Subject: folding quadcopter to carry our customers' equipment

We supply carrier aircraft to firms that build inspection, sampling and line-pulling equipment. They bolt their own unit underneath and sell the whole. We need a folding quadcopter, flown by live video, on 13-inch propellers. We expect to take 500 a year.

It must lift 5 kg. The equipment is held by four M4 screws on a 38 x 160 mm rectangle, which reach 6 mm into the aircraft. It needs 60 mm of height beneath the aircraft on level ground. We want 36 minutes of hover without a load and 8 minutes with 5 kg. Ready to fly, but without the load, it may weigh 3.5 kg.

Our users own chargers for six-cell, 22.2 V packs, a 2.4 GHz control radio and 5.8 GHz analogue video goggles, and all of these must keep working with it. The pilot wants to set the camera at least 25° up or down before a flight.

With propellers, battery and video antenna taken off, it must fold into a case pocket of 200 x 300 x 110 mm. Opening it and making it rigid for flight must need no tools; a spanner for the propellers is acceptable. People will grab it by one motor, so 50 N sideways there must do no damage. Landing gear gets broken in the field, and the user should be able to change a piece of it with one key.

It works outdoors from -20 to 40 °C, in dew and light drizzle.

We aim at a price of 1,500 euros with battery, including any tooling spread over the first two years. How and where you make it is up to you.

**Design reasoning**

## What 5 kg asks of each rotor

I allow 3.15 kg for the aircraft. With the load, 8.15 kg x 9.81 = 80 N, or 20 N a rotor in hover. Control and climb need about twice that, 40 N. I design each arm for 70 N, which leaves a factor of 1.75.

- At the hinge, 166 mm from the rotor: 70 N x 0.166 m = 11.6 N m of bending.
- A hand's 50 N sideways at a motor: 8.3 N m on stop or lock.
- Each foot carries 20 N standing. I add a 10 N inward drag on landing.

## Battery: endurance against 3.5 kg

Four 330 mm discs have 0.34 m². Ideal hover power is T^1.5/√(2ρA): 190 W empty and 780 W loaded. At an assumed 46% from battery to air, that is 415 W and 1,700 W.

Eighteen 21700 cells, six in series and three in parallel, hold 22.2 V x 12 Ah = 266 Wh. That gives 38 and 9 minutes. Twelve cells would make the craft 0.44 kg lighter but give only about 32 minutes empty. Twenty-four would bring it to 3.58 kg. Eighteen it is, at 1.4 kg.

The pack lies on top under two straps, because the belly belongs to the load.

## Folding into the pocket

| Choice | Alternative | Why it loses |
|---|---|---|
| Arms swing level about upright pins | Arms fold down | An arm 189 mm long hangs below a pocket height of 110 |
| Arms stay attached | Plug-in arms | Twelve motor contacts at 47 A, and loose pieces |
| Two aluminium plates, 20 mm apart | Moulded shell | A large tool for 500 a year |
| The same plates | Carbon sheet | Dearer, and a poor heat sink for the speed controller |
| Milled ladder arm | Tube with fittings | Separate joints for hinge, motor, leg and lock |
| Sprung sliding lock | Clamp screw | Needs a tool |

The pins stand at x = ±44 in front and ±53.5 behind, so a folded rear arm lies outside a front one. Each arm also climbs: its outer end has its underside 15 mm above the middle of the bay and passes over the screw heads, which reach 13.4. Flat arms with their pins in line would collide.

Open, the motors stand 520 mm apart on the diagonal. The closest propeller tips pass at 356 - 330 = 26 mm, and a front tip clears the battery by 15 mm. The propellers must come off for a full fold.

## An arm that is also a cable duct

The arm is 8 mm thick and 18 deep at its root. Seven ribs, 2.3 thick, stand in turn on one face and the other, so the three motor leads weave between them. At the inner windows 70 N x 128 mm = 9 N m. Chords 14 mm apart then pull with 640 N on 20 mm², or 32 MPa. With bending in the windows I estimate 70 MPa; 7075-T6 yields at about 500.

The root is a fork with 4 mm lugs. The bending gives 11.6 N m / 14 mm = 830 N a lug, or 52 MPa on average over the 16 mm² beside the pin.

## Locking without tools

A sprung bolt puts a parallel tongue, 2.45 mm thick, into a 2.6 mm notch in the bracket's knuckle. A taper would take up the play but could wedge. The price of parallel flanks is play. On its stop the arm keeps half of the notch's 0.15 mm and 0.015 mm of the bolt's own, so about 0.09 x 166 / 7.3 = 2 mm at the motor. Each propeller therefore turns the way its arm folds, and the motor's reaction holds the arm on its open stop.

The legs lean so that each foot stands 25 mm outboard of its pivot. Weight then presses the leg against the motor seat. A sprung catch blocks folding until a thumb draws it back.

## Direct-drive motors

A 600 rpm/V motor gives 60/(2π x 600) = 0.016 N m/A: 0.75 N m at 47 A rated and 1.27 at 80 A peak. I estimate 0.9 N m for 40 N of lift, and so 0.45 in loaded hover. Hover is within the rating; 40 N is for short pulls. No reducer is needed.

Two 686 bearings carry the shaft. Lift goes through an end screw and washer into the lower one, whose static rating is a few hundred newtons against 70.

## Materials and making at 500 a year

| Pieces | Material | Process |
|---|---|---|
| Body plates, legs, camera cheeks | 6061-T6 | Laser cut, anodised |
| Arms, hinge brackets, leg catches | 7075-T6 | Milled, anodised |
| Motor seats | 6061-T6 | Milled, anodised |
| Motor bases, bells | 7075-T6 | Turned, then milled |
| Pins, lock bolts, shafts | Stainless 420 | Turned, hardened, ground |
| Flux rings | Free-cutting steel | Turned |
| Propellers | PA6-GF30 | Injection moulded |
| Side panels | ASA | Injection moulded |
| Tail panel | ASA | Laser cut |
| Clamps, antenna mount, camera frame | PA12 | Printed |
| Lock knobs; lock and catch springs | Stainless 303; 304 | Turned; coiled |
| Battery pad; thermal pad | EPDM; silicone | Die-cut |
| Speed and flight controllers | FR4 | Etched, populated, soldered, varnished |

The price rules out casting tools for the arms. It also asks for shared pieces: one leg and one catch serve all corners, and one side panel serves both sides. The arm's windows have 1.6 mm corner radii for the cutter, and flat pieces have no bends.

Stators, magnets, bearings, battery, camera, radio units and screws are bought.

## Boards, leads and heat

The speed controller lies on a soft thermal pad on the bottom plate, with its parts on top. The flight controller stands above it on silicone grommets. Its sockets have 8, 5, 4 and 3 ways, so no lead can be swapped. Both boards are varnished against dew before they are fitted, with sockets, solder pads and barometer masked; the soldered joints are brushed over afterwards.

At each hinge a glass-braid silicone sheath takes the motor leads round the knuckle. A tie holds it on the arm, and a clamp on a standoff keeps the pull off the solder.

I expect 61 A in loaded hover, and 1,700/22.2 = 77 A at the cautious 46%; the XT90 plug carries 90 A continuously.

## Building and mending

Each motor is built and balanced first, then each arm with its lock, leg, motor and bracket. The arms go on the bottom plate, and the leads are soldered from above. Panels, camera and top plate follow. The battery socket stands on posts on the bottom plate, so the deck lifts off it. One screw frees a leg.

## Check against the brief

| Target | Verdict |
|---|---|
| 13-inch propellers | Met: 330 mm |
| Lift 5 kg | By calculation; to be tested |
| M4 at 38 x 160, 6 mm reach | Met: four blind nuts, threaded to 8.6 mm above the belly |
| 60 mm under the belly | Met: 71.6 mm below the lowest screw heads |
| 36 min empty, 8 min loaded | 38 and 9 calculated to an empty pack; to be tested, above all in the cold. 36 min takes 249 of the 266 Wh, so a shortfall calls for better propellers, or for cells of higher capacity within 3.5 kg |
| 3.5 kg | Met: 3.147 kg |
| 22.2 V, 2.4 and 5.8 GHz | Met for voltage and bands; pairing with the users' radio and range to be tested. The pack's balance lead isn't in the model yet; which plug the chargers take must be asked of the buyer |
| Camera ±25° | Met: ±30.7° |
| Pocket 200 x 300 x 110 | Met: 175 x 258 x 92, with the receiver aerials on |
| Opens rigid, without tools | No tools but a spanner for the propellers. Rigidity for flight missed: an arm's second natural frequency, 87 Hz, lies within hover. The lock's play, about 2 mm at the motor, is to be tested as well |
| 50 N sideways | Lock notch estimated at 0.8 of yield; to be tested |
| Landing gear, one key | Met: one hexagon-socket screw a leg |
| -20 to 40 °C, drizzle | To be tested; the nose is open, as are the vents and USB openings, and the boards' sockets are bare of varnish. If water reaches them, covers must be added |
| 1,500 euros | Not costed; laser-cut plates, shared pieces and the absence of casting tools serve it. Parts, work and moulds, these spread over 1,000 aircraft, must be added up before release |

I accept the first and third of these weak spots, and a limit in the flight controller is to answer the fourth, with its time still to be tested; the model has only the speed controller's limit of 180 A so far. The second must be mended before release, and in the model that follows it is not yet:

- With one rotor pulling alone, I estimate that the top plate starts to yield at 83 N, only 1.2 times the design load.
- I estimate an arm's natural frequencies at 30, 87 and 111 Hz, and the second lies within the rotors' 60 to 100 Hz in hover. Balanced rotors and the grommets have to keep the shaking down, but an arm that resonates in hover can still crack and bring the aircraft down. The rigidity that flight needs is therefore missed. To reach 120 Hz at the same mass, the arm must be (120/87)² = 1.9 times as stiff in that motion, while the first frequency stays below 60 Hz. It has to be worked out whether that motion is bending or twist, which chords and ribs must grow, and whether the arms then still fold past each other. Tests must then show that frequency clear above hover.
- A leg bends for good at about 39 N across its foot. It is the cheap piece that gives way.
- All four motors at rated current would overload the plug if held, so that is for short climbs only. An overheated plug can cut the power in flight, so the flight controller must end them after 10 s above 90 A, a first setting, by easing all four motors back together toward 90 A, but never below what hover needs: loaded, that is 77 A, and 1,700/18 = 94 A once the six cells are down to 3 V each. How long the plug can bear the climbs, and that last stretch of hover, has to be tested. As 94 A is above its rating, a stronger plug and socket must replace it unless hover is measured below 90 A to the end.

design.py (build123d, millimetres) builds the pieces and their assembly, and ends with product, the parts list, where each made piece names the folder of its shop programs. Its other words: bodies: what moves as one, the first standing still; joins: how the copies of a body hold; joints: a tree, each at 0 in the pose drawn; holds_by: the pair that keeps a setting, or hand, or load; stops: copies that meet at the end of a range; springs: their two ends; cables: drawn only; order: each copy with the way it comes from, and how far; show: about six seconds of the product at work; slings: cloth or cord fast to two bodies; in_place: wound, tied or threaded where it sits; carries: the load of its use; yearly: how many are made in a year; spec: the ratings, loads, sizes and flows of such a product; drives: what moves each axis; tools: tool points with their payload; balances: it walks, flies, swims or balances. Part 1 of 3:

FILE: design.py
"""Folding 13-inch FPV quadcopter. The nose points to -y; left and right are the aircraft's own, so left is +x."""
import functools
import math
from collections import namedtuple

from build123d import *


def cos(a):
    return math.cos(math.radians(a))


def sin(a):
    return math.sin(math.radians(a))


def polar(r, a, about=(0, 0)):
    return (about[0] + r * cos(a), about[1] + r * sin(a))


# ---------------------------------------------------------------- layout
MID_Z = 85  # the middle of the bay above the feet
BAY, PLATE_T = 20, 1.5
FLOOR_Z, CEILING_Z = MID_Z - BAY / 2, MID_Z + BAY / 2
BELLY_Z, DECK_Z = FLOOR_Z - PLATE_T, CEILING_Z + PLATE_T
FRONT_PIVOT_X, REAR_PIVOT_X, PIVOT_Y = 44, 53.5, 90
ARM_L, ARM_SWEEP = 166, 32  # from pivot to rotor; the angle from the cross axis
FRONT_FOLD, REAR_FOLD = 120.5, 117.5
M2_CLEAR, M3_CLEAR, M4_CLEAR = 2.2, 3.2, 4.3
M3_DRILL, DRILL_POINT = 2.5, 0.3  # the point is 0.3 d long

# ---------------------------------------------------------------- plates and panels
NOSE_Y, NOSE_X, TAIL_Y, TAIL_X = -103, 41, 110, 45
WAIST_X, WAIST_FRONT_Y, WAIST_REAR_Y = 37, -78, 67
FRONT_EAR_R, REAR_EAR_R = 7.5, 8
STANDOFFS = [(30, -68), (30, 60), (39, 78.5)]  # on each side
STANDOFF_AF, SPACER_D = 5.5, 6
TAB_L, TAB_H, TAB_PLAY = 8, 1.3, 0.3
PANEL_T, PANEL_X, PANEL_FRONT_Y, PANEL_PLAY = 2, 35.6, -75, 0.2  # PANEL_X: the outer face
FLARE_L, FLARE_ANGLE = 13, 38
PANEL_TABS = [-60, -18, 18, 60]
PORT_Y, PORT_L, PORT_H = -4, 16, 10
VENT_W, VENT_H, VENT_PITCH, VENT_COUNT, VENT_GROUPS = 2, 12, 4.5, 4, [-38, 38]
TAIL_PANEL_Y, TAIL_PANEL_X, TAIL_TABS, TAIL_VENTS = 106, 38, [-22, 22], 9
PAYLOAD_X, PAYLOAD_Y, CLINCH_HOLE = 19, 80, 5.4  # four M4 for a load, inside the lanes of the motor leads
CLINCH_SHANK, CLINCH_D, CLINCH_T, CLINCH_CAP_D, CLINCH_H, CLINCH_DEPTH = 0.9, 7.9, 3.8, 5.2, 11.2, 7.1  # blind nuts, so that no screw reaches into the bay

# ---------------------------------------------------------------- arm: x along it from the pivot, z up from the middle of the bay
ARM_T, ROOT_H = 8, 18
TOP_KINK, BOTTOM_KINK, KINK_R, SHELF_X = 40, 33, 60, 148
SHELF_TOP, SHELF_BOTTOM = 27.5, 15
CHIN_X, TIP_X, TIP_Z = 179.5, 189, 23.5
EYE, EYE_D = (183, 23.5), 4
SHELF_POCKET_L, SHELF_POCKET_H, SHELF_POCKET_Z, SHELF_POCKET_DEPTH = 13, 4.4, 18.8, 1.2
CHORD, LADDER_FROM, LADDER_TO = 2.5, 31.5, 133
RIB_FIRST, RIB_PITCH, RIB_COUNT, RIB_W, RIB_T, RIB_LEAN, POCKET_R = 38.5, 13.8, 7, 5, 2.3, 7, 1.6
FORK_H, FORK_X, PIVOT_D = 10, 8, 4
FORK_LEAD_IN, FORK_LEAD_IN_L = 0.6, 1.5
CHANNEL_FROM, CHANNEL_DEPTH, RAMP_X, RAMP_DEPTH, LOFT_Z = 12.5, 1.2, 29, 2.6, 1  # the wire channel in the root, and the floor of the deep pocket above it
ROOT_SLOT_X, ROOT_SLOT_L, ROOT_HOLE_X, TIE_HOLE_X, ROOT_HOLE_D, ROOT_HOLE_Z = 12.8, 4.6, 17.5, 25, 3, 3
ROOT_FIELD_FROM, ROOT_FIELD_TO, ROOT_FIELD_DEPTH = 10, 29, 0.6  # the root's outer face is sunk between the chords
GROOVE_W, GROOVE_DEPTH, GROOVE_R, GROOVE_RISE_X, GROOVE_FROM = 6, 2.1, 6.5, 154.4, 129  # for the motor leads
WELL_W, WELL_DEPTH, WELL_FROM, SLEEVE_D, SLEEVE_BORE, SLEEVE_L = 3.4, 3.8, 143.5, 4.8, 4, 9.3  # the middle lead sinks, so that all three go into one sleeve
SEAT_SCREW_X, SEAT_SCREW_L, SEAT_TAP_DEPTH = 5, 10, 7.5

# ---------------------------------------------------------------- hinge and lock
KNUCKLE_R, KNUCKLE_H, SWING_R = 7.4, 8.8, 4.3
THRUST_D, THRUST_T, THRUST_SINK, THRUST_PLAY = 7, 1, 0.5, 0.1  # the washers stick in recesses of the knuckle
PIN_PLAY, PIN_PRESS, PIN_SCREW, PIN_DRILL, PIN_TAP_DEPTH = 0.03, 0.02, 2.5, 2.05, 6.5  # the pin is free in lugs and plates, and tight in the knuckle
KNUCKLE_BORE = PIVOT_D - PIN_PLAY - PIN_PRESS
FRONT_BRACKET_SCREWS, REAR_BRACKET_SCREWS = [(-5.5, 8.8), (-8.7, 1.5)], [(-8.5, 9), (-17.5, 3)]
BRACKET_BOSS_R, BRACKET_TAP_DEPTH = 3.5, 7
BOLT_D, BOLT_Z, BOLT_PLAY, BOLT_LEAD_IN = 4, -2, 0.03, 1
BOLT_TIP_X, BOLT_L, BOLT_TRAVEL, BOLT_RESERVE, BOLT_BORE_X = 5, 14.5, 3, 0.3, 28  # the reserve: the bolt's shoulders land before its knob does
NOTCH_X, NOTCH_W, TONGUE_PLAY = 5.3, 2.6, 0.15  # NOTCH_X: the centre of the notch's round end; the play lets the tongue drop in with the arm on a stop
TONGUE_T, TONGUE_L = NOTCH_W - TONGUE_PLAY, math.sqrt(KNUCKLE_R ** 2 - (NOTCH_W / 2) ** 2) - BOLT_TIP_X  # parallel flanks can't wedge; the shoulders stop on the knuckle's rim
KNOB_X, KNOB_FLAT_L, KNOB_D, KNOB_H, KNOB_NECK_D, KNOB_NECK_L, KNOB_THREAD_L, KNOB_SLOT_W = 16.6, 4.2, 6, 4.8, 2.6, 2.7, 3.2, 2.8
KNOB_SEAT, KNOB_RELIEF_D, KNOB_RELIEF_L, DRIVER_SLOT = 1.5, 1.5, 1.1, 1
SPRING_D, SPRING_WIRE, SPRING_COILS, SPRING_FREE = 3.7, 0.35, 7, 12.5  # the legs' catches take the same spring
SPRING_L = BOLT_BORE_X - BOLT_TIP_X - BOLT_L

# ---------------------------------------------------------------- leg: about its pivot
LEG_PIVOT, LEG_T, LEG_HEAD_R, LEG_FOLD = (141, 18), 3, 8.5, 90
FOOT_W, LEG_LEAN, LEG_KNEE, HORN_X, THROAT = 8.6, 14.3, 18, 10.8, (11.2, -3)
LEG_WASHER_D, LEG_WASHER_T, WAVE_GAP = 7.5, 0.5, 0.7
SHOULDER_D, SHOULDER_L, SHOULDER_THREAD_L, SHOULDER_HEAD_D, SHOULDER_HEAD_H = 4, 5, 4.5, 8, 1.3
SHOULDER_SINK = SHOULDER_L - LEG_WASHER_T - LEG_T - WAVE_GAP
STOP_PIN_D, STOP_PIN_L, STOP_PIN_R, STOP_PIN_ANGLE, STOP_GROOVE_W, STOP_GROOVE_DEPTH = 3, 5, 5.5, 135, 3.4, 2
LEDGE_X, LEDGE_ROOT_X, LEDGE_GAP = 13, 9.4, 0.2  # the horn's underside, which the catch props

# ---------------------------------------------------------------- leg catch: about its screw under the motor, x along the arm
CATCH_Z, CATCH_H, CATCH_NOSE, CATCH_TAIL, CATCH_TRAVEL, CATCH_PLAY = 19.4, 6.2, -14.6, 6.8, 4, 0.1
CATCH_SLOT_W, CATCH_CHANNEL_DEPTH, THUMB_RIB_W, THUMB_RIB_H = 4.1, 3.9, 2.5, 4
CATCH_T, CATCH_SCREW = SHOULDER_L - CATCH_PLAY, (ARM_L, CATCH_Z)

# ---------------------------------------------------------------- motor: z from the underside of its base
SEAT_D, SEAT_T, SEAT_KEY, SEAT_PLAY, SEAT_CHAMFER = 35, 4, 0.5, 0.1, 0.6
SEAT_Z = SHELF_TOP - SEAT_KEY  # on the arm
MOTOR_Z = SEAT_Z + SEAT_T
MOTOR_PCD, KIDNEY_R, KIDNEY_W, KIDNEY_ARC = 25, 12, 5.6, 30  # four M4 and four vents
BASE_D, BASE_T = 32, 5.5
TUBE_D, TUBE_TOP, TUBE_STEP_D, TUBE_BORE = 17, 23, 18.4, 11.6
BEARING_BORE, BEARING_D, BEARING_W, LOWER_BEARING_Z, BEARING_GRIP = 6, 13, 5, 2.8, 0.014  # 686 in an N7 seat
STATOR_D, STATOR_Z, STATOR_H, SLOTS, YOKE_R, TOOTH_W, SHOE_R, SHOE_ARC = 36, 8.5, 17, 12, 10.5, 3.6, 16.8, 24
COIL_END, AIR_GAP, POLES, MAGNET_ARC, GLUE = 2, 0.3, 14, 20, 0.03
BELL_D, RING_T, RING_Z, CAP_Z, RIM_Z, BELL_TOP, BELL_FLAT_D = 42, 1.5, 7.5, 28, 29.5, 30.5, 18  # the ring carries the magnets' flux at 1.8 T
SPIGOT_T, BELL_HUB_D, RING_PRESS, SHAFT_PRESS, MAGNET_SEAT_W = 1, 12, 0.08, 0.03, 6.9  # teeth on the spigot space the magnets
SERRATIONS, SERRATION_FROM, SERRATION_TO, SERRATION_W, SERRATION_DEPTH = 12, 4.2, 7.8, 1, 0.3  # they bite the propeller's hub
BELL_VENTS, BELL_VENT_FROM, BELL_VENT_TO, SPOKE_W, BELL_VENT_R = 6, 10, 17.5, 4.5, 2.1
COLLAR_D, COLLAR_T, END_PLAY, SHAFT_TAP_DEPTH = 8, 1, 0.05, 7
SHAFT_THREAD_Z, SHAFT_TOP, PROP_PLAY, SHAFT_RELIEF_D, SHAFT_RELIEF_L = 36.5, 47.5, 0.04, 4.6, 1.6

# ---------------------------------------------------------------- propeller 13 x 7.5 x 3
BLADES, HUB_D, HUB_H, HUB_LEAD_IN, BLADE_EDGE, CAMBER = 3, 15, 7, 0.5, 0.9, 0.04
BLADE_PARK, PARKED_FOLD = 30, 66
# radius, leading edge ahead of the radius, trailing edge behind it, height of the leading edge, blade angle, thickness
BLADE_ROWS = [(3.6, 5.2, 5.2, 4.2, 8, 4), (9, 5.6, 5.8, 4.8, 13, 4), (17, 6.5, 7.8, 5.8, 19, 3.9), (28, 8.5, 13.5, 7.2, 25, 3.7), (42, 10, 18.5, 8.4, 27, 3.5), (57, 10.5, 19.5, 8.6, 26, 3.2),
              (80, 9.8, 17, 7.6, 20.5, 2.8), (110, 8.2, 13.5, 6.4, 15.5, 2.3), (138, 6.5, 10, 5.6, 12.5, 1.8), (156, 4.8, 7.8, 5.1, 11, 1.4), (162, 3.2, 6.6, 4.8, 10.5, 1.2), (164.9, 0.4, 4.6, 4.3, 10.5, 1)]

# ---------------------------------------------------------------- battery and straps
PAD_T, PAD_X, PAD_L, PAD_R = 3, 26, 137, 4
BATTERY_W, BATTERY_FRONT_Y, BATTERY_REAR_Y, BATTERY_TOP, BATTERY_R, WRAP_T = 66, -82, 61, 172, 1.5, 0.8
BATTERY_Z = DECK_Z + PAD_T
CELL_D, CELL_PITCH = 21, 21.4  # 21700
STRAP_Y, STRAP_W, STRAP_T, STRAP_SLOT_X, STRAP_SLOT_L, STRAP_SLOT_W = 42, 20, 3, 28.5, 22, 3.6
BUCKLE_L, BUCKLE_W, BUCKLE_T, BUCKLE_SLOT_X = 20, 21, 4.5, 3.7
LEAD_EXITS, LEAD_Z, LEAD_RISE, LEAD_BEND = (-24, 29), 168.5, 3.5, 4.5
XT90_X, XT90_Y, XT90_L, XT90_W, XT90_PITCH, XT90_SCREWS = 3, 70.5, 22, 11, 11, 31  # XT90E-M
XT90_H, XT90_PLUG_H, XT90_FLANGE_T, XT90_CUP_D, XT90_CUP_Z, XT90_PLAY = 14, 20, 3.5, 5, 83, 0.6
XT90_POST = 15  # the socket stands on the bottom plate, so that it is soldered in the open and the deck lifts off it
XT90_Z = FLOOR_Z + XT90_POST + XT90_FLANGE_T

# ---------------------------------------------------------------- camera
CAMERA_Y, BEZEL_W, BEZEL_H, BEZEL_FRONT, BEZEL_BACK, BEZEL_LIP, BEZEL_OPENING = -100, 19, 18.4, 3.5, 2.5, 1.3, 12.4
CAMERA_W, CAMERA_BACK, LENS_D, LENS_L = 14, 7.8, 9, 3
CAMERA_TILT = math.degrees(math.asin(BAY / 2 / math.hypot(CAMERA_BACK, CAMERA_W / 2)) - math.atan2(CAMERA_W / 2, CAMERA_BACK))  # its back meets a plate
CHEEK_FRONT, CHEEK_BACK, CHEEK_TAB_Y = 3, 12, 4.5
FRICTION_D, FRICTION_T, FRICTION_SQUEEZE = 5, 1, 0.15  # the rubber washers that keep the tilt

# ---------------------------------------------------------------- antennas
MAST_Y, MAST_ANGLE, MAST_L, MAST_D, CAP_D, CAP_L = 89.3, 40, 151, 2.8, 13, 17
MOUNT_X, MOUNT_FRONT_Y, MOUNT_REAR_Y, MOUNT_H, MOUNT_SCREW = 19.5, 81, 97, 10, (10.3, 86)
SMA_FACE, SMA_WALL, SMA_HOLE, SMA_D, SMA_AF, SMA_THREAD_L, SMA_BOSS_D = 12, 2, 6.7, 6.35, 8, 8, 14  # SMA bulkhead, 1/4-36
TUBE_X, TUBE_Z, TUBE_END_Y, AERIAL_TUBE_D = 16.3, 6.7, 117, 6
AERIAL_DROPS = [(-TUBE_X, 86), (-13.5, 93.5)]  # where the aerials' leads go through the deck
AERIAL_D, AERIAL_L, AERIAL_GRIP, AERIAL_PLAY, AERIAL_SWEEP, SWEPT_TUBE_L = 2.6, 55, 8, 0.3, 45, 35  # half-wave dipoles at right angles: one upright, one level beyond the deck's edge

# ---------------------------------------------------------------- electronics
STACK, BOARD_T, BOARD_SPACER, GAP_PAD_T, STACK_SPACER, GROMMET_D, GROMMET_HOLE, GROMMET_LIP = 30.5, 1.6, 2, 2.25, 6, 6.5, 4, 1.5
ESC_Z = FLOOR_Z + BOARD_SPACER
FC_Z = ESC_Z + BOARD_T + STACK_SPACER + GROMMET_LIP
ESC_X, ESC_Y, ESC_TONGUE_X, ESC_TONGUE_Y, FC_X = 32.5, 43.5, 24, 57, 24
BANK_X, BANK_Y, BANK_END_X, BANK_END_Y = 24.6, -59.5, 17.5, -73  # the speed controller's front tongue, for the capacitors
CAPACITORS, CAPACITOR_H = [*[(x, -52) for x in (-18.5, -7.3, 7.3, 18.5)], *[(x, -65.5) for x in (-11.2, 0, 11.2)]], 12.8  # the camera's lead passes through the first row
PHASE_X, PHASE_Y, PHASE_PAD_W, PHASE_PAD_L = 29.6, [12.25, 24.25, 36.25], 4.4, 9.5
SUPPLY_PAD_Y, GAP_PAD_HOLE = 50, 7
VTX_Y, VTX_W, VTX_L, VTX_H, VTX_HOLES = 92, 28, 26, 8, 20
RECEIVER, RECEIVER_SIZE = (-22, 95), (12, 18, 4)
CAMERA_PORT, VTX_PORT, RECEIVER_PORT, HARNESS_PORT = (0, -FC_X), (6, FC_X), (-5, FC_X), (-FC_X, 0)  # the mouths of the flight controller's sockets
ESC_PORT = (-28.5, 0)
WIRE_D, WIRE_PITCH, SUPPLY_D, CORE_D, CORE_PITCH, COAX_D = 1.8, 1.9, 4.4, 0.8, 1, 1.2  # 16 AWG with PTFE, 10 AWG, 28 AWG in JST SH plugs, coax
LANE_X, LANE_Z = 23.5, -1.7  # a motor's three leads run one over the other beside the standoffs
SHEATH_T, SHEATH_FROM, SHEATH_LEAVES, SHEATH_PASS, SHEATH_BEND = 0.35, 28, 19, 11, 6.5  # their sheath: its wall, where it begins on the arm and leaves it, and how far it keeps from the pivot
TIE_W, TIE_T, TIE_HEAD_L, TIE_HEAD_W, TIE_HEAD_H = 2.5, 1, 5, 4.7, 3.6
CLAMP_W, CLAMP_SLIT, CLAMP_PLAY, JAW_X, JAW_W, JAW_H, JAW_SQUEEZE = 8.6, 3, 0.3, 20.5, 4, 13, 0.3
BUSH_D, BUSH_LIP = 5, 1

UP = (Align.CENTER, Align.CENTER, Align.MIN)
DOWN = (Align.CENTER, Align.CENTER, Align.MAX)


# ================================================================ outlines
def belt(discs):
    """The face inside a belt that runs anticlockwise round discs (x, y, r); r < 0 is a hollow, r = 0 a corner."""
    runs = []
    for (x0, y0, r0), (x1, y1, r1) in zip(discs, discs[1:] + discs[:1]):
        way = math.degrees(math.atan2(y1 - y0, x1 - x0) - math.asin((r1 - r0) / math.hypot(x1 - x0, y1 - y0)))
        runs.append((polar(r0, way - 90, (x0, y0)), polar(r1, way - 90, (x1, y1)), way))
    edges = []
    for (x, y, r), (_, arrives, before), (leaves, ends, after) in zip(discs, runs[-1:] + runs, runs):
        turn = (after - before) % 360 - 360 * (r < 0)
        if r:
            edges.append(Edge.make_three_point_arc(arrives, polar(r, before + turn / 2 - 90, (x, y)), leaves))
        edges.append(Edge.make_line(leaves, ends))
    return Face(Wire(edges))


def rounded(corners):
    """The face of an anticlockwise polygon whose corners (x, y, r) are rounded."""
    discs = []
    for a, (x, y, r), b in zip(corners[-1:] + corners, corners, corners[1:] + corners[:1]):
        before, after = math.degrees(math.atan2(y - a[1], x - a[0])), math.degrees(math.atan2(b[1] - y, b[0] - x))
        turn = (after - before + 180) % 360 - 180
        r = math.copysign(r, turn)
        discs.append((*polar(r / cos(turn / 2), before + turn / 2 + 90, (x, y)), r))
    return belt(discs)


def both_sides(half):
    """The left half of an outline, and its mirror image."""
    return half + [(-x, y, r) for x, y, r in half[::-1]]


def pairs(points):
    return [(side * x, y) for x, y in points for side in (1, -1)]


def turned(profile):
    """Revolves (r, z) points about z into the part that is being built."""
    return revolve(Plane.XZ * Face(Wire.make_polygon(profile)), Axis.Z)


def drilled(d, depth, at, along):
    """A blind hole with its drill point."""
    hole = Solid.revolve(Plane.XZ * Face(Wire.make_polygon([(0, 0), (d / 2, 0), (d / 2, depth), (0, depth + DRILL_POINT * d)])), 360, Axis.Z)
    return Plane(at, z_dir=along) * hole


# ================================================================ body
BRACKET_SCREWS = pairs([(FRONT_PIVOT_X + a, -PIVOT_Y - b) for a, b in FRONT_BRACKET_SCREWS] + [(REAR_PIVOT_X + a, PIVOT_Y + b) for a, b in REAR_BRACKET_SCREWS])
PIVOTS = pairs([(FRONT_PIVOT_X, -PIVOT_Y), (REAR_PIVOT_X, PIVOT_Y)])
FRAME_SCREWS = BRACKET_SCREWS + pairs(STANDOFFS)
STACK_SCREWS = pairs([(STACK / 2, -STACK / 2), (STACK / 2, STACK / 2)])
VTX_SCREWS = pairs([(VTX_HOLES / 2, VTX_Y - VTX_HOLES / 2), (VTX_HOLES / 2, VTX_Y + VTX_HOLES / 2)])
PAYLOAD_NUTS = pairs([(PAYLOAD_X, -PAYLOAD_Y), (PAYLOAD_X, PAYLOAD_Y)])
PLUG_SCREWS = [(XT90_X + side * XT90_SCREWS / 2, XT90_Y) for side in (1, -1)]
CHEEK_X = BEZEL_W / 2 + PLATE_T / 2


def plate_outline():
    """What both plates share: the outline, the hinge and standoff holes, and the slots for the tabs."""
    with BuildSketch() as outline:
        add(belt(both_sides([(NOSE_X - 2, NOSE_Y + 2, 2), (FRONT_PIVOT_X, -PIVOT_Y, FRONT_EAR_R), (WAIST_X + 6, WAIST_FRONT_Y + 2, -6),
                             (WAIST_X + 4, WAIST_REAR_Y - 2, -4), (REAR_PIVOT_X, PIVOT_Y, REAR_EAR_R), (TAIL_X - 3, TAIL_Y - 5, 5)])))
        with Locations(*PIVOTS):
            Circle(PIVOT_D / 2, mode=Mode.SUBTRACT)
        with Locations(*FRAME_SCREWS):
            Circle(M3_CLEAR / 2, mode=Mode.SUBTRACT)
        with Locations(*pairs([(PANEL_X - PANEL_T / 2, y) for y in PANEL_TABS])):
            Rectangle(PANEL_T + TAB_PLAY, TAB_L + 2 * TAB_PLAY, mode=Mode.SUBTRACT)
        with Locations(*[(x, TAIL_PANEL_Y + PANEL_T / 2) for x in TAIL_TABS]):
            Rectangle(TAB_L + 2 * TAB_PLAY, PANEL_T + TAB_PLAY, mode=Mode.SUBTRACT)
        with Locations(*pairs([(CHEEK_X, CAMERA_Y + CHEEK_TAB_Y)])):
            Rectangle(PLATE_T + TAB_PLAY, TAB_L + TAB_PLAY, mode=Mode.SUBTRACT)
    return outline.sketch


def make_bottom_plate():
    outline = plate_outline()
    with BuildPart() as plate:
        with BuildSketch():
            add(outline)
            with Locations(*STACK_SCREWS, *VTX_SCREWS, *PLUG_SCREWS):  # 30.5 and 20 mm board patterns, and the XT90's posts
                Circle(M3_CLEAR / 2, mode=Mode.SUBTRACT)
            with Locations(*PAYLOAD_NUTS):
                Circle(CLINCH_HOLE / 2, mode=Mode.SUBTRACT)
        extrude(amount=PLATE_T)
    return plate.part


def make_top_plate():
    outline = plate_outline()
    with BuildPart() as plate:
        with BuildSketch():
            add(outline)
            with Locations(*pairs([(STRAP_SLOT_X, -STRAP_Y), (STRAP_SLOT_X, STRAP_Y)])):
                RectangleRounded(STRAP_SLOT_W, STRAP_SLOT_L, 1, mode=Mode.SUBTRACT)
            with Locations((XT90_X, XT90_Y)):  # XT90E-M cut-out
                RectangleRounded(XT90_L + XT90_PLAY, XT90_W + XT90_PLAY, 1, mode=Mode.SUBTRACT)
            with Locations((0, MAST_Y - 1)):  # for the antenna socket
                RectangleRounded(11, 15, 2, mode=Mode.SUBTRACT)
            with Locations(*pairs([MOUNT_SCREW]), *AERIAL_DROPS):
                Circle(M3_CLEAR / 2, mode=Mode.SUBTRACT)
        extrude(amount=PLATE_T)
    return plate.part


def panel_line(out):
    """The side panel in plan, on its outer face (out = 0) or further in: front end, bend, rear end."""
    bend = (PANEL_X - out, WAIST_REAR_Y + 0.7 + out * sin(45 - FLARE_ANGLE / 2) / cos(45 - FLARE_ANGLE / 2))
    end = polar(FLARE_L, FLARE_ANGLE, (PANEL_X, WAIST_REAR_Y + 0.7))
    return [(bend[0], PANEL_FRONT_Y), bend, (end[0], end[1] + out / cos(FLARE_ANGLE))]


def make_side_panel():
    """One piece for both sides: turned over, the left one is the right one."""
    outer, inner = panel_line(0), panel_line(PANEL_T)
    with BuildPart() as panel:
        plan = rounded([(*outer[0], 0), (*outer[1], 4), (*outer[2], 0), (*inner[2], 0), (*inner[1], 4 + PANEL_T), (*inner[0], 0)])
        extrude(plan, BAY / 2 - PANEL_PLAY / 2, both=True)
        with BuildSketch(Plane.YZ.offset(PANEL_X - PANEL_T)):
            with Locations(*[(y, 0) for y in PANEL_TABS]):
                RectangleRounded(TAB_L, BAY + 2 * TAB_H, 0.6)
        extrude(amount=PANEL_T)
        with BuildSketch(Plane.YZ.offset(PANEL_X - PANEL_T)):
            with Locations((PORT_Y, 0)):  # for the USB plug
                RectangleRounded(PORT_L, PORT_H, 1.5)
            with Locations(*[(y, 0) for y in VENT_GROUPS]):
                with GridLocations(VENT_PITCH, 0, VENT_COUNT, 1):
                    SlotOverall(VENT_H, VENT_W, rotation=90)
        extrude(amount=PANEL_T, mode=Mode.SUBTRACT)
    return panel.part


def make_tail_panel():
    with BuildPart() as panel:
        with BuildSketch():
            Rectangle(2 * TAIL_PANEL_X, BAY - PANEL_PLAY)
            with Locations(*[(x, 0) for x in TAIL_TABS]):
                RectangleRounded(TAB_L, BAY + 2 * TAB_H, 0.6)
            with GridLocations(VENT_PITCH + 2, 0, TAIL_VENTS, 1):
                SlotOverall(VENT_H, VENT_W + 1, rotation=90, mode=Mode.SUBTRACT)
        extrude(amount=PANEL_T)
    return panel.part


def make_battery_pad():
    with BuildPart() as pad:
        with BuildSketch():
            RectangleRounded(2 * PAD_X, PAD_L, PAD_R)
        extrude(amount=PAD_T)
    return pad.part


# ================================================================ hinge
def bracket_outline(screws):
    return belt([(0, 0, KNUCKLE_R), *[(a, b, BRACKET_BOSS_R) for a, b in screws]])


def swing_room(fold):
    """What the arm's lugs sweep in plan; its two straight sides are the stops."""
    opened, folded = polar(ARM_T / 2, ARM_SWEEP + 90), polar(ARM_T / 2, ARM_SWEEP - fold - 90)
    wedge = Face(Wire.make_polygon([(0, 0), folded, polar(20, ARM_SWEEP - fold, folded), polar(30, ARM_SWEEP - fold / 2), polar(20, ARM_SWEEP, opened), opened]))
    return wedge + Face(Wire.make_circle(SWING_R))


def lock_notch():
    """Along x from the pivot; the bolt's tongue slides between its flanks."""
    return belt([(NOTCH_X, 0, NOTCH_W / 2), (KNUCKLE_R + 2, 0, NOTCH_W / 2)])


def make_bracket(screws, fold):
    """x points outward and y toward the nearer end of the body. Turned over, the left one is the right one."""
    with BuildPart() as bracket:
        extrude(bracket_outline(screws), BAY / 2, both=True)
        for side in (1, -1):
            extrude(Pos(0, 0, side * KNUCKLE_H / 2) * swing_room(fold), BAY / 2, dir=(0, 0, side), mode=Mode.SUBTRACT)
        for angle in (ARM_SWEEP, ARM_SWEEP - fold):  # the arm locks open and folded
            extrude(Rot(0, 0, angle) * lock_notch(), BAY / 2, both=True, mode=Mode.SUBTRACT)
        Cylinder(KNUCKLE_BORE / 2, BAY, mode=Mode.SUBTRACT)
        with Locations(*[(0, 0, side * KNUCKLE_H / 2) for side in (1, -1)]):  # for the thrust washers
            Cylinder((THRUST_D + THRUST_PLAY) / 2, 2 * THRUST_SINK, mode=Mode.SUBTRACT)
        with Locations(*screws):
            Cylinder(M3_DRILL / 2, BAY, mode=Mode.SUBTRACT)
        with Locations(*[(x, y, side * (BAY - BRACKET_TAP_DEPTH) / 2) for x, y in screws for side in (1, -1)]):  # tapped M3 from both ends
            Cylinder(3 / 2, BRACKET_TAP_DEPTH, mode=Mode.SUBTRACT)
    return bracket.part


def make_front_bracket():
    return make_bracket(FRONT_BRACKET_SCREWS, FRONT_FOLD)


def make_rear_bracket():
    return make_bracket(REAR_BRACKET_SCREWS, REAR_FOLD)


PIN_L = BAY + 2 * PLATE_T


def make_pivot_pin():
    with BuildPart() as pin:
        Cylinder((PIVOT_D - PIN_PLAY) / 2, PIN_L)
        chamfer(pin.edges().filter_by(GeomType.CIRCLE), 0.3)
        for side in (1, -1):  # tapped in each end
            add(drilled(PIN_DRILL, PIN_TAP_DEPTH + 1.2, (0, 0, side * PIN_L / 2), (0, 0, -side)), mode=Mode.SUBTRACT)
            with Locations((0, 0, side * (PIN_L - PIN_TAP_DEPTH) / 2)):
                Cylinder(PIN_SCREW / 2, PIN_TAP_DEPTH, mode=Mode.SUBTRACT)
    return pin.part


def make_lock_bolt():
    """Along z from its tip; the knob comes from +y."""
    r = (BOLT_D - BOLT_PLAY) / 2
    with BuildPart() as bolt:
        turned([(0, 0), (r - BOLT_LEAD_IN, 0), (r, BOLT_LEAD_IN), (r, BOLT_L), (0, BOLT_L)])
        with Locations(*[(0, side * (TONGUE_T + BOLT_D) / 2, 0) for side in (1, -1)]):  # the tongue
            Box(BOLT_D, BOLT_D, TONGUE_L, align=UP, mode=Mode.SUBTRACT)
        with Locations((0, KNOB_SEAT + 1, KNOB_X - BOLT_TIP_X)):
            Box(BOLT_D, 2, KNOB_FLAT_L, mode=Mode.SUBTRACT)
        with Locations((0, 0, KNOB_X - BOLT_TIP_X)):  # tapped M2
            Cylinder(2 / 2, BOLT_D, rotation=(90, 0, 0), mode=Mode.SUBTRACT)
    return bolt.part


def make_lock_knob():
    """Its neck seats on z = 0; the head is knurled."""
    top, under = KNOB_NECK_L + KNOB_H, KNOB_RELIEF_D / 2
    with BuildPart() as knob:
        turned([(0, -KNOB_THREAD_L), (0.75, -KNOB_THREAD_L), (1, 0.25 - KNOB_THREAD_L), (1, -KNOB_RELIEF_L), (under, -KNOB_RELIEF_L), (under, 0), (KNOB_NECK_D / 2, 0), (KNOB_NECK_D / 2, KNOB_NECK_L),
                (KNOB_D / 2, KNOB_NECK_L), (KNOB_D / 2, top - 0.5), (KNOB_D / 2 - 0.5, top), (0, top)])
        with Locations((0, 0, top)):  # for a screwdriver
            Box(KNOB_D, DRIVER_SLOT, DRIVER_SLOT, align=DOWN, mode=Mode.SUBTRACT)
    return knob.part


def make_lock_spring():
    return ring(SPRING_D, SPRING_D - 2 * SPRING_WIRE, SPRING_L)


SHEATH_W, SHEATH_H = WIRE_D + 2 * SHEATH_T + 0.1, WIRE_D + 2 * WIRE_PITCH + 2 * SHEATH_T + 0.1
CHANNEL_Y = ARM_T / 2 - CHANNEL_DEPTH + SHEATH_W / 2  # the leads in the root's channel


def hinge_way(rear):
    """The motor leads in plan, x outward and y toward the nearer end: out of the arm's channel, round the knuckle and through the clamp. As the arm folds they bow into the bay."""
    x, past, end = REAR_PIVOT_X if rear else FRONT_PIVOT_X, PIVOT_Y - SHEATH_PASS, abs(STANDOFFS[rear][1]) - JAW_W / 2 - 1
    on_arm = [polar(CHANNEL_Y, ARM_SWEEP - 90, polar(s, ARM_SWEEP, (x, PIVOT_Y))) for s in (SHEATH_FROM, SHEATH_LEAVES)]
    behind_flare = [(x - 3.5, past), (STANDOFFS[2][0] + 1, past + 5.5), (LANE_X + 8, past + 5.5), (LANE_X, past - 5)]
    return [*on_arm, (x + 5.5, past), *(behind_flare if rear else [(LANE_X, past)]), (LANE_X, end)]


def make_sheath(rear):
    """Turned over, the left one is the right one."""
    points = hinge_way(rear)
    with BuildPart() as sheath:
        with BuildLine() as way:
            FilletPolyline(*points, radius=SHEATH_BEND)
        with BuildSketch(Plane((*points[-1], 0), x_dir=(0, 0, 1), z_dir=(0, -1, 0))):
            SlotOverall(SHEATH_H, SHEATH_W)
            SlotOverall(SHEATH_H - 2 * SHEATH_T, SHEATH_W - 2 * SHEATH_T, mode=Mode.SUBTRACT)
        sweep(path=way.wire())
    return sheath.part


def make_front_sheath():
    return make_sheath(False)


def make_rear_sheath():
    return make_sheath(True)


def make_cable_tie():
    """Through the root, over the sheath and round the arm's lower edge: x toward the inner face, y up."""
    face, out, low, top = ARM_T / 2, CHANNEL_Y + SHEATH_W / 2, -ROOT_H / 2, ROOT_HOLE_Z - TIE_T / 2 - 0.3
    loop = lambda t: rounded([(-face - t, low - t, t), (face + t, low - t, t), (out + t, LANE_Z - SHEATH_H / 2, 0), (out + t, top + t, 1 + t), (-face - t, top + t, t)])
    with BuildPart() as tie:
        extrude(loop(TIE_T) - loop(0), TIE_W / 2, both=True)
        with Locations((face, top, 0)):  # its head lies in the root's pocket
            Box(TIE_HEAD_L, TIE_HEAD_H, TIE_HEAD_W, align=(Align.MAX, Align.MIN, Align.CENTER))
    return tie.part


# ================================================================ arm and leg
def top_line(x):
    return ROOT_H / 2 + (x - TOP_KINK) * (SHELF_TOP - ROOT_H / 2) / (SHELF_X - TOP_KINK)


def bottom_line(x):
    return -ROOT_H / 2 + (x - BOTTOM_KINK) * (SHELF_BOTTOM + ROOT_H / 2) / (SHELF_X - BOTTOM_KINK)


RISE = math.degrees(math.atan2(SHELF_BOTTOM + ROOT_H / 2, SHELF_X - BOTTOM_KINK))
RIBS = [RIB_FIRST + k * RIB_PITCH for k in range(RIB_COUNT)]
ROOT_HOLES = [(ROOT_HOLE_X, ROOT_HOLE_Z), (TIE_HOLE_X, ROOT_HOLE_Z)]


def arm_outline():
    root, fork = -ARM_T / 2, FORK_H / 2
    mouth = [(root, fork + FORK_LEAD_IN, 0), (root + FORK_LEAD_IN_L, fork, 0), (FORK_X, fork, POCKET_R)]
    return rounded([(root, -ROOT_H / 2, 0), (BOTTOM_KINK, -ROOT_H / 2, KINK_R), (SHELF_X, SHELF_BOTTOM, 20), (CHIN_X, SHELF_BOTTOM, 3), (TIP_X, TIP_Z, 2), (TIP_X - 1.5, SHELF_TOP, 2),
                    (SHELF_X, SHELF_TOP, 0), (TOP_KINK, ROOT_H / 2, KINK_R), (root, ROOT_H / 2, 0), *mouth, *[(x, -z, r) for x, z, r in mouth[::-1]]])


def ladder_pockets(ribs):
    """The pockets of one face of the arm, between that face's ribs."""
    ends = [LADDER_FROM, *[x + side * RIB_W / 2 for x in ribs for side in (-1, 1)], LADDER_TO]
    lean = (ROOT_H / 2 - CHORD - 1) * sin(RIB_LEAN)
    floor, roof = lambda x: (x + lean, bottom_line(x + lean) + CHORD, POCKET_R), lambda x: (x - lean, top_line(x - lean) - CHORD, POCKET_R)
    return [rounded([floor(a), floor(b), roof(b), roof(a)]) for a, b in zip(ends[::2], ends[1::2])]


def lead_groove(width, begin):
    """In the arm's outer face: along the lower chord, then up to the seat."""
    height = lambda x: bottom_line(x) + CHORD + GROOVE_W / 2 + 0.3
    start, corner, end = (begin, height(begin)), (GROOVE_RISE_X, height(GROOVE_RISE_X)), (GROOVE_RISE_X, SHELF_TOP + GROOVE_W)
    half, mitre = width / 2, width / 2 / cos(45 - RISE / 2)
    return rounded([(*polar(half, RISE - 90, start), POCKET_R), (*polar(mitre, RISE / 2 - 45, corner), GROOVE_R + half), (end[0] + half, end[1], 0), (end[0] - half, end[1], 0),
                    (*polar(-mitre, RISE / 2 - 45, corner), GROOVE_R - half), (*polar(half, RISE + 90, start), POCKET_R)])


def stop_groove():
    """The leg's stop pin runs here; it meets the groove's end when the leg is folded."""
    slack = math.degrees((STOP_GROOVE_W - STOP_PIN_D) / 2 / STOP_PIN_R)
    with BuildSketch() as groove:
        SlotArc(CenterArc(LEG_PIVOT, STOP_PIN_R, STOP_PIN_ANGLE - LEG_FOLD + slack, LEG_FOLD, mode=Mode.PRIVATE), STOP_GROOVE_W)
    return groove.face()


def arm_pockets():
    """(outline, depth) of what is milled in the inner face, which carries the leg, and in the outer face."""
    deep, fork, chord = ARM_T - RIB_T, FORK_H / 2, ROOT_H / 2 - CHORD
    band = lambda x0, x1, z0, z1=fork: rounded([(x0, z0, POCKET_R), (x1, z0, POCKET_R), (x1, z1, POCKET_R), (x0, z1, POCKET_R)])
    slot = lambda x0, x1, z, w: belt([(x0, z, w / 2), (x1, z, w / 2)])
    shelf = slot(ARM_L - (SHELF_POCKET_L - SHELF_POCKET_H) / 2, ARM_L + (SHELF_POCKET_L - SHELF_POCKET_H) / 2, SHELF_POCKET_Z, SHELF_POCKET_H)
    guide = Pos(*CATCH_SCREW) * rounded([(x, z * (CATCH_H + CATCH_PLAY) / 2, POCKET_R) for x, z in ((CATCH_NOSE - 1.5, 1), (CATCH_NOSE - 1.5, -1), (CATCH_TAIL + CATCH_TRAVEL + 0.5, -1), (CATCH_TAIL + CATCH_TRAVEL + 0.5, 1))])
    slack, oval = (KNOB_SLOT_W - KNOB_NECK_D) / 2, (ROOT_SLOT_L - ROOT_HOLE_D) / 2
    inner = {"ladder": [(p, deep) for p in ladder_pockets(RIBS[::2])], "wire channel": [(band(CHANNEL_FROM, LADDER_FROM + 3.5, -fork), CHANNEL_DEPTH), (band(RAMP_X, LADDER_FROM + 3.5, -fork), RAMP_DEPTH)],
             "root pocket": [(band(ROOT_SLOT_X - ROOT_SLOT_L / 2, LADDER_FROM + 2.5, LOFT_Z, chord), deep)], "guide of the catch": [(guide, SHELF_POCKET_DEPTH)], "stop groove": [(stop_groove(), STOP_GROOVE_DEPTH)]}
    outer = {"ladder": [(p, deep) for p in ladder_pockets(RIBS[1::2])], "lead groove": [(lead_groove(GROOVE_W, GROOVE_FROM), GROOVE_DEPTH), (lead_groove(WELL_W, WELL_FROM), WELL_DEPTH)], "shelf pocket": [(shelf, SHELF_POCKET_DEPTH)],
             "root field": [(band(ROOT_FIELD_FROM, ROOT_FIELD_TO, -chord, chord), ROOT_FIELD_DEPTH)], "root slot": [(slot(ROOT_SLOT_X - oval, ROOT_SLOT_X + oval, ROOT_HOLE_Z, ROOT_HOLE_D), RIB_T + 0.2)],
             "knob slot": [(slot(KNOB_X - BOLT_RESERVE, KNOB_X + BOLT_TRAVEL - slack, BOLT_Z, KNOB_SLOT_W), ARM_T / 2)]}
    return inner, outer


@functools.cache
def make_arm(hand):
    """hand = 1 has its inner face at +y, and folds anticlockwise; -1 is its mirror image."""
    inner, outer = arm_pockets()
    across = (90, 0, 0)
    with BuildPart() as arm:
        extrude(Plane.XZ * arm_outline(), ARM_T / 2, both=True)
        with BuildSketch():  # the lugs end round
            Rectangle(ARM_T, ARM_T + 2, align=(Align.MAX, Align.CENTER))
            Circle(ARM_T / 2, mode=Mode.SUBTRACT)
        extrude(amount=ROOT_H, both=True, mode=Mode.SUBTRACT)
        for side, pockets in ((1, inner), (-1, outer)):
            for outline, depth in (p for group in pockets.values() for p in group):
                extrude(Plane.XZ.offset(-side * ARM_T / 2) * outline, depth, dir=(0, -side, 0), mode=Mode.SUBTRACT)
        Cylinder(PIVOT_D / 2, ROOT_H, mode=Mode.SUBTRACT)
        add(drilled(BOLT_D, BOLT_BORE_X - FORK_X + 1, (FORK_X - 1, 0, BOLT_Z), (1, 0, 0)), mode=Mode.SUBTRACT)
        for (x, z), d in ((EYE, EYE_D), *[(at, ROOT_HOLE_D) for at in ROOT_HOLES], (LEG_PIVOT, 3), (CATCH_SCREW, 3)):  # the last two are tapped M3
            with Locations((x, 0, z)):
                Cylinder(d / 2, ARM_T, rotation=across, mode=Mode.SUBTRACT)
        with Locations((LEG_PIVOT[0], ARM_T / 2, LEG_PIVOT[1])):
            Cylinder(SHOULDER_D / 2, 2 * SHOULDER_SINK, rotation=across, mode=Mode.SUBTRACT)
        for x in (ARM_L - SEAT_SCREW_X, ARM_L + SEAT_SCREW_X):  # tapped M3 for the seat
            add(drilled(M3_DRILL, SEAT_TAP_DEPTH + 1.5, (x, 0, SHELF_TOP), (0, 0, -1)), mode=Mode.SUBTRACT)
            with Locations((x, 0, SHELF_TOP)):
                Cylinder(3 / 2, SEAT_TAP_DEPTH, align=DOWN, mode=Mode.SUBTRACT)
        if hand < 0:
            mirror(about=Plane.XZ, mode=Mode.REPLACE)
    return arm.part


def make_arm_a():
    return make_arm(1)


def make_arm_b():
    return make_arm(-1)


def make_leg():
    """Flat about its pivot: x along the arm, y up. One piece for all corners; the stop pin is pressed in from either face."""
    floor, foot, horn, ledge = -MID_Z - LEG_PIVOT[1], ARM_L - LEG_PIVOT[0], SEAT_Z - LEG_PIVOT[1], CATCH_Z + CATCH_H / 2 + LEDGE_GAP - LEG_PIVOT[1]
    shank = lambda side, y: foot + side * FOOT_W / 2 - (y - floor) * sin(LEG_LEAN) / cos(LEG_LEAN)
    with BuildPart() as leg:
        with BuildSketch():
            foot_discs = [(shank(side, floor + 0.8) - side * 0.8, floor + 0.8, 0.8) for side in (-1, 1)]
            knee = lambda side, r: (*polar(side * r, LEG_LEAN, (shank(side, -LEG_KNEE), -LEG_KNEE)), -r)
            horn_discs = [(*THROAT, -4), (LEDGE_ROOT_X + 1, ledge - 1, -1), (LEDGE_X - 0.5, ledge + 0.5, 0.5), (HORN_X - 0.5, horn - 0.5, 0.5), (HORN_X - 4, horn - 2, 2)]
            add(belt([*foot_discs, knee(1, 30), *horn_discs, (0, 0, LEG_HEAD_R), knee(-1, 20)]))
            Circle(SHOULDER_D / 2, mode=Mode.SUBTRACT)
            with Locations(polar(STOP_PIN_R, STOP_PIN_ANGLE)):
                Circle(STOP_PIN_D / 2, mode=Mode.SUBTRACT)
        extrude(amount=LEG_T)
    return leg.part


CATCH_SPRING_X = -SHOULDER_D / 2 - SPRING_L  # the spring lies between the catch and the shoulder of its screw


def catch_outline():
    """The horn of the opening leg pushes the nose back, which then snaps in under it. A PTFE dry film lets it slide on horn and guide."""
    half = CATCH_H / 2
    return rounded([(CATCH_NOSE, half, 0.4), (CATCH_NOSE, -half, 0.4), (CATCH_TAIL, -half, POCKET_R), (CATCH_TAIL, half, POCKET_R)])


def catch_slots():
    """The spring's channel, and the screw's slot, whose ends are the stops."""
    r, slack = CATCH_SLOT_W / 2, (CATCH_SLOT_W - SHOULDER_D) / 2
    return [belt([(x, 0, r), (-slack, 0, r)]) for x in (CATCH_SPRING_X + math.sqrt(r ** 2 - (SPRING_D / 2) ** 2), slack - CATCH_TRAVEL)]


def make_leg_catch():
    """z = 0 is its back, on the floor of the arm's guide. One piece for all corners."""
    channel, slot = catch_slots()
    with BuildPart() as catch:
        extrude(catch_outline(), CATCH_T + THUMB_RIB_H)
        with Locations((CATCH_TAIL - THUMB_RIB_W, 0, CATCH_T)):  # leaves a rib for the thumb
            Box(CATCH_TAIL - CATCH_NOSE, CATCH_H, THUMB_RIB_H, align=(Align.MAX, Align.CENTER, Align.MIN), mode=Mode.SUBTRACT)
        extrude(channel, CATCH_CHANNEL_DEPTH, mode=Mode.SUBTRACT)
        extrude(slot, CATCH_T, mode=Mode.SUBTRACT)
    return catch.part


# ================================================================ motor
MOTOR_SCREWS = [polar(MOTOR_PCD / 2, 45 + 90 * k) for k in range(4)]
SEAT_VENTS = [(0, side * KIDNEY_R) for side in (1, -1)]
COUNTERSINK_D = 6.8  # ISO 10642 M3


def kidneys(count=4):
    """The vents of seat and base; the leads leave through the inboard one."""
    with BuildSketch() as vents:
        for k in range(count):
            SlotArc(CenterArc((0, 0), KIDNEY_R, 360 * k / count - KIDNEY_ARC / 2, KIDNEY_ARC, mode=Mode.PRIVATE), KIDNEY_W)
    return vents.sketch


def make_motor_seat():
    vents = kidneys(2)
    with BuildPart() as seat:
        Cylinder(SEAT_D / 2, SEAT_T, align=UP)
        chamfer(seat.edges().group_by(Axis.Z)[-1], SEAT_CHAMFER)
        Box(SEAT_D + 2, ARM_T + SEAT_PLAY, SEAT_KEY, align=UP, mode=Mode.SUBTRACT)  # keyed on the arm
        extrude(vents, SEAT_T, mode=Mode.SUBTRACT)
        with Locations(*[(x, y, SEAT_T) for x, y in MOTOR_SCREWS + SEAT_VENTS]):
            Hole(M4_CLEAR / 2)
        with Locations(*[(side * SEAT_SCREW_X, 0, SEAT_T) for side in (1, -1)]):
            CounterSinkHole(M3_CLEAR / 2, COUNTERSINK_D / 2, counter_sink_angle=90)
    return seat.part


def base_profile():
    seat, lower, upper, c = (BEARING_D - BEARING_GRIP) / 2, LOWER_BEARING_Z + BEARING_W, TUBE_TOP - BEARING_W, 0.3
    return [(seat + c, 0), (BASE_D / 2, 0), (BASE_D / 2, BASE_T - c), (BASE_D / 2 - c, BASE_T), (TUBE_STEP_D / 2, BASE_T), (TUBE_STEP_D / 2, STATOR_Z), (TUBE_D / 2 - GLUE, STATOR_Z),
            (TUBE_D / 2 - GLUE, TUBE_TOP - c), (TUBE_D / 2 - GLUE - c, TUBE_TOP), (seat + c, TUBE_TOP), (seat, TUBE_TOP - c), (seat, upper), (TUBE_BORE / 2, upper), (TUBE_BORE / 2, lower), (seat, lower), (seat, c)]


def make_motor_base():
    vents = kidneys()
    with BuildPart() as base:
        turned(base_profile())
        extrude(vents, BASE_T, mode=Mode.SUBTRACT)
        with Locations(*MOTOR_SCREWS):  # tapped M4
            Cylinder(4 / 2, BASE_T, align=UP, mode=Mode.SUBTRACT)
    return base.part


RING_BORE = BELL_D - 2 * RING_T
MAGNET_TOP = STATOR_Z + STATOR_H
HUB_Z = TUBE_TOP + COLLAR_T


def bell_vents():
    with BuildSketch() as vents:
        Circle(BELL_VENT_TO)
        Circle(BELL_VENT_FROM, mode=Mode.SUBTRACT)
        with PolarLocations(BELL_D / 4, BELL_VENTS):
            Rectangle(BELL_D / 2, SPOKE_W, mode=Mode.SUBTRACT)
        fillet(vents.vertices(), BELL_VENT_R)
    return vents.sketch

def make_bell():
    spigot, hub, vents = (RING_BORE + RING_PRESS) / 2, BELL_HUB_D / 2, bell_vents()
    with BuildPart() as bell:
        turned([(BEARING_BORE / 2 + 0.3, HUB_Z), (hub, HUB_Z), (hub, CAP_Z), (spigot - SPIGOT_T, CAP_Z), (spigot - SPIGOT_T, HUB_Z), (spigot - 0.3, HUB_Z), (spigot, HUB_Z + 0.3), (spigot, CAP_Z),
                (BELL_D / 2, CAP_Z), (BELL_D / 2, RIM_Z - 0.5), (BELL_D / 2 - 0.5, RIM_Z), (BELL_FLAT_D / 2, BELL_TOP), (BEARING_BORE / 2, BELL_TOP), (BEARING_BORE / 2, HUB_Z + 0.3)])
        extrude(vents, BELL_TOP, mode=Mode.SUBTRACT)
        with BuildSketch(Plane.XY.offset(HUB_Z)):  # a seat for each magnet
            with PolarLocations(spigot - SPIGOT_T / 2, POLES):
                Rectangle(3 * SPIGOT_T, MAGNET_SEAT_W)
        extrude(amount=MAGNET_TOP - HUB_Z, mode=Mode.SUBTRACT)
        with BuildSketch(Plane.XY.offset(BELL_TOP)):
            with PolarLocations((SERRATION_FROM + SERRATION_TO) / 2, SERRATIONS):
                SlotCenterToCenter(SERRATION_TO - SERRATION_FROM, SERRATION_W)
        extrude(amount=-SERRATION_DEPTH, mode=Mode.SUBTRACT)
    return bell.part


def make_flux_ring():
    r, bore = BELL_D / 2, RING_BORE / 2
    with BuildPart() as flux_ring:
        turned([(bore, RING_Z), (r, RING_Z), (r, CAP_Z), (bore + 0.3, CAP_Z), (bore, CAP_Z - 0.3)])
    return flux_ring.part


SHAFT_END = LOWER_BEARING_Z - END_PLAY


def make_motor_shaft():
    r, seat, prop, neck = BEARING_BORE / 2, (BEARING_BORE + SHAFT_PRESS) / 2, (BEARING_BORE - PROP_PLAY) / 2, SHAFT_RELIEF_D / 2
    with BuildPart() as shaft:
        turned([(0, SHAFT_END), (r - 0.3, SHAFT_END), (r, SHAFT_END + 0.3), (r, TUBE_TOP), (COLLAR_D / 2, TUBE_TOP), (COLLAR_D / 2, HUB_Z), (seat, HUB_Z), (seat, BELL_TOP - 0.5), (prop, BELL_TOP - 0.3),
                (prop, SHAFT_THREAD_Z - SHAFT_RELIEF_L), (neck, SHAFT_THREAD_Z - SHAFT_RELIEF_L), (neck, SHAFT_THREAD_Z), (r, SHAFT_THREAD_Z), (r, SHAFT_TOP - 0.8), (r - 0.8, SHAFT_TOP), (0, SHAFT_TOP)])  # M6 on top
        add(drilled(M3_DRILL, SHAFT_TAP_DEPTH + 1.5, (0, 0, SHAFT_END), (0, 0, 1)), mode=Mode.SUBTRACT)
        with Locations((0, 0, SHAFT_END)):  # M3 for the end screw
            Cylinder(3 / 2, SHAFT_TAP_DEPTH, align=UP, mode=Mode.SUBTRACT)
    return shaft.part


def sector(r0, r1, arc):
    a = arc / 2
    return Face(Wire([Edge.make_line(polar(r0, -a), polar(r1, -a)), Edge.make_three_point_arc(polar(r1, -a), (r1, 0), polar(r1, a)),
                      Edge.make_line(polar(r1, a), polar(r0, a)), Edge.make_three_point_arc(polar(r0, a), (r0, 0), polar(r0, -a))]))


def make_magnet():
    with BuildPart() as magnet:
        extrude(Pos(0, 0, STATOR_Z) * sector(STATOR_D / 2 + AIR_GAP, RING_BORE / 2 - GLUE, MAGNET_ARC), STATOR_H)
    return magnet.part


def make_stator_core():
    with BuildPart() as core:
        with BuildSketch(Plane.XY.offset(STATOR_Z)):
            Circle(YOKE_R)
            with PolarLocations(0, SLOTS, 180 / SLOTS):
                Rectangle(SHOE_R + 0.5, TOOTH_W, align=(Align.MIN, Align.CENTER))
                add(sector(SHOE_R, STATOR_D / 2, SHOE_ARC))
            Circle(TUBE_D / 2, mode=Mode.SUBTRACT)
        extrude(amount=STATOR_H)
    return core.part


def make_stator_winding():
    middle, turns = STATOR_Z + STATOR_H / 2, []
    for r, end in ((YOKE_R + 0.2, COIL_END - 0.5), (SHOE_R - 0.6, COIL_END)):
        half = r * sin(180 / SLOTS) / cos(180 / SLOTS) - 0.15
        turns.append(Plane.YZ.offset(r) * Pos(0, middle) * rounded([(x * half, y * (STATOR_H / 2 + end), 1.8) for x, y in ((1, -1), (1, 1), (-1, 1), (-1, -1))]))
    with BuildPart() as coil:
        loft(turns)
        with Locations((0, 0, middle)):
            Box(STATOR_D, TOOTH_W, STATOR_H, mode=Mode.SUBTRACT)
    with BuildPart() as winding:
        with PolarLocations(0, SLOTS, 180 / SLOTS):
            add(coil.part)
        with BuildSketch(Plane.XY.offset(STATOR_Z - 1.3)):  # the wires from coil to coil
            Circle(YOKE_R + 1)
            Circle(YOKE_R - 0.9, mode=Mode.SUBTRACT)
        extrude(amount=1)
    return winding.part


# ================================================================ propeller
def blade_point(row, s, side, hand):
    """A point of a section: s from the leading edge (0) to the trailing edge (1); side 1 on top, -1 below, 0 on the mean line."""
    r, ahead, behind, lead_z, angle, thick = row
    width = ahead + behind
    swell = math.sqrt(s + 0.04) * (1 - s) * s / (s + 0.04) / 0.365
    mean = lead_z - s * width * sin(angle) / cos(angle) + CAMBER * width * 4 * s * (1 - s)
    return Vector(r, hand * (ahead - s * width), mean + side * (BLADE_EDGE + (thick - BLADE_EDGE) * swell) / 2)


CHORD_STEPS = [0, 0.06, 0.16, 0.3, 0.5, 0.75, 1]


@functools.cache
def make_propeller(hand):
    """hand = 1 turns anticlockwise as seen from above; -1 is its mirror image."""
    sections = []
    for row in BLADE_ROWS:
        top, under = ([blade_point(row, s, side, hand) for s in CHORD_STEPS] for side in (1, -1))
        sections.append(Wire([Edge.make_spline(top, parameters=CHORD_STEPS), Edge.make_line(top[-1], under[-1]), Edge.make_spline(under, parameters=CHORD_STEPS), Edge.make_line(under[0], top[0])]))
    blade = Solid.make_loft(sections)
    with BuildPart() as propeller:
        Cylinder(HUB_D / 2, HUB_H, align=UP)
        with PolarLocations(0, BLADES):
            add(blade)
        Cylinder(BEARING_BORE / 2, HUB_H, align=UP, mode=Mode.SUBTRACT)
        Cone(BEARING_BORE / 2 + HUB_LEAD_IN, BEARING_BORE / 2, HUB_LEAD_IN, align=UP, mode=Mode.SUBTRACT)
    return propeller.part


def make_propeller_ccw():
    return make_propeller(1)


def make_propeller_cw():
    return make_propeller(-1)


# ================================================================ camera and antennas
CAMERA_FRONT = BEZEL_FRONT - BEZEL_LIP


def make_camera_bezel():
    """About the tilt axis; it takes a 14 mm camera to the 19 mm mount."""
    with BuildPart() as bezel:
        with BuildSketch(Plane.XZ.offset(-BEZEL_BACK)):
            RectangleRounded(BEZEL_W, BEZEL_H, 1)
            RectangleRounded(BEZEL_OPENING, BEZEL_OPENING, 0.8, mode=Mode.SUBTRACT)
        extrude(amount=BEZEL_FRONT + BEZEL_BACK)
        with BuildSketch(Plane.XZ.offset(-BEZEL_BACK)):
            RectangleRounded(CAMERA_W + 0.3, CAMERA_W + 0.3, 0.5)
        extrude(amount=CAMERA_FRONT + BEZEL_BACK, mode=Mode.SUBTRACT)
        Cylinder(M2_CLEAR / 2, BEZEL_W, rotation=(0, 90, 0), mode=Mode.SUBTRACT)
    return bezel.part


def make_camera_cheek():
    """Flat about the tilt axis: x toward the tail, y up."""
    with BuildPart() as cheek:
        with BuildSketch():
            with Locations((-CHEEK_FRONT, 0)):
                Rectangle(CHEEK_FRONT + CHEEK_BACK, BAY, align=(Align.MIN, Align.CENTER))
            with Locations((CHEEK_TAB_Y, 0)):
                RectangleRounded(TAB_L, BAY + 2 * TAB_H, 0.6)
            Circle(M2_CLEAR / 2, mode=Mode.SUBTRACT)
        extrude(amount=PLATE_T)
    return cheek.part


def make_camera():
    with BuildPart() as camera:
        with BuildSketch(Plane.XZ.offset(-CAMERA_BACK)):
            RectangleRounded(CAMERA_W, CAMERA_W, 1)
        extrude(amount=CAMERA_FRONT + CAMERA_BACK)
        with BuildSketch(Plane.XZ.offset(CAMERA_FRONT)):
            Circle(LENS_D / 2)
        extrude(amount=LENS_L)
        fillet(camera.edges().group_by(Axis.Y)[0], 1.8)
        for side in (1, -1):
            with Locations((side * (CAMERA_W / 2 - 2.5), 0, 0)):
                Cylinder(2 / 2, 5, rotation=(0, 90, 0), mode=Mode.SUBTRACT)
    return camera.part


MAST = Plane((0, MAST_Y, 0), x_dir=(1, 0, 0), z_dir=(0, cos(MAST_ANGLE), sin(MAST_ANGLE)))  # on the deck, z along the antenna


UPRIGHT = Plane((*AERIAL_DROPS[0], TUBE_Z))  # on the deck, z along each aerial from where its lead comes up
SWEPT = Plane((*AERIAL_DROPS[1], TUBE_Z), x_dir=(0, 0, 1), z_dir=(-sin(AERIAL_SWEEP), cos(AERIAL_SWEEP), 0))
SPARE = Plane((TUBE_X, MOUNT_FRONT_Y, TUBE_Z), x_dir=(0, 0, 1), z_dir=(0, 1, 0))  # an empty tube, for a second radio's whip
AERIAL_TUBES = [(UPRIGHT, AERIAL_GRIP), (SWEPT, SWEPT_TUBE_L), (SPARE, TUBE_END_Y - SPARE.origin.Y)]
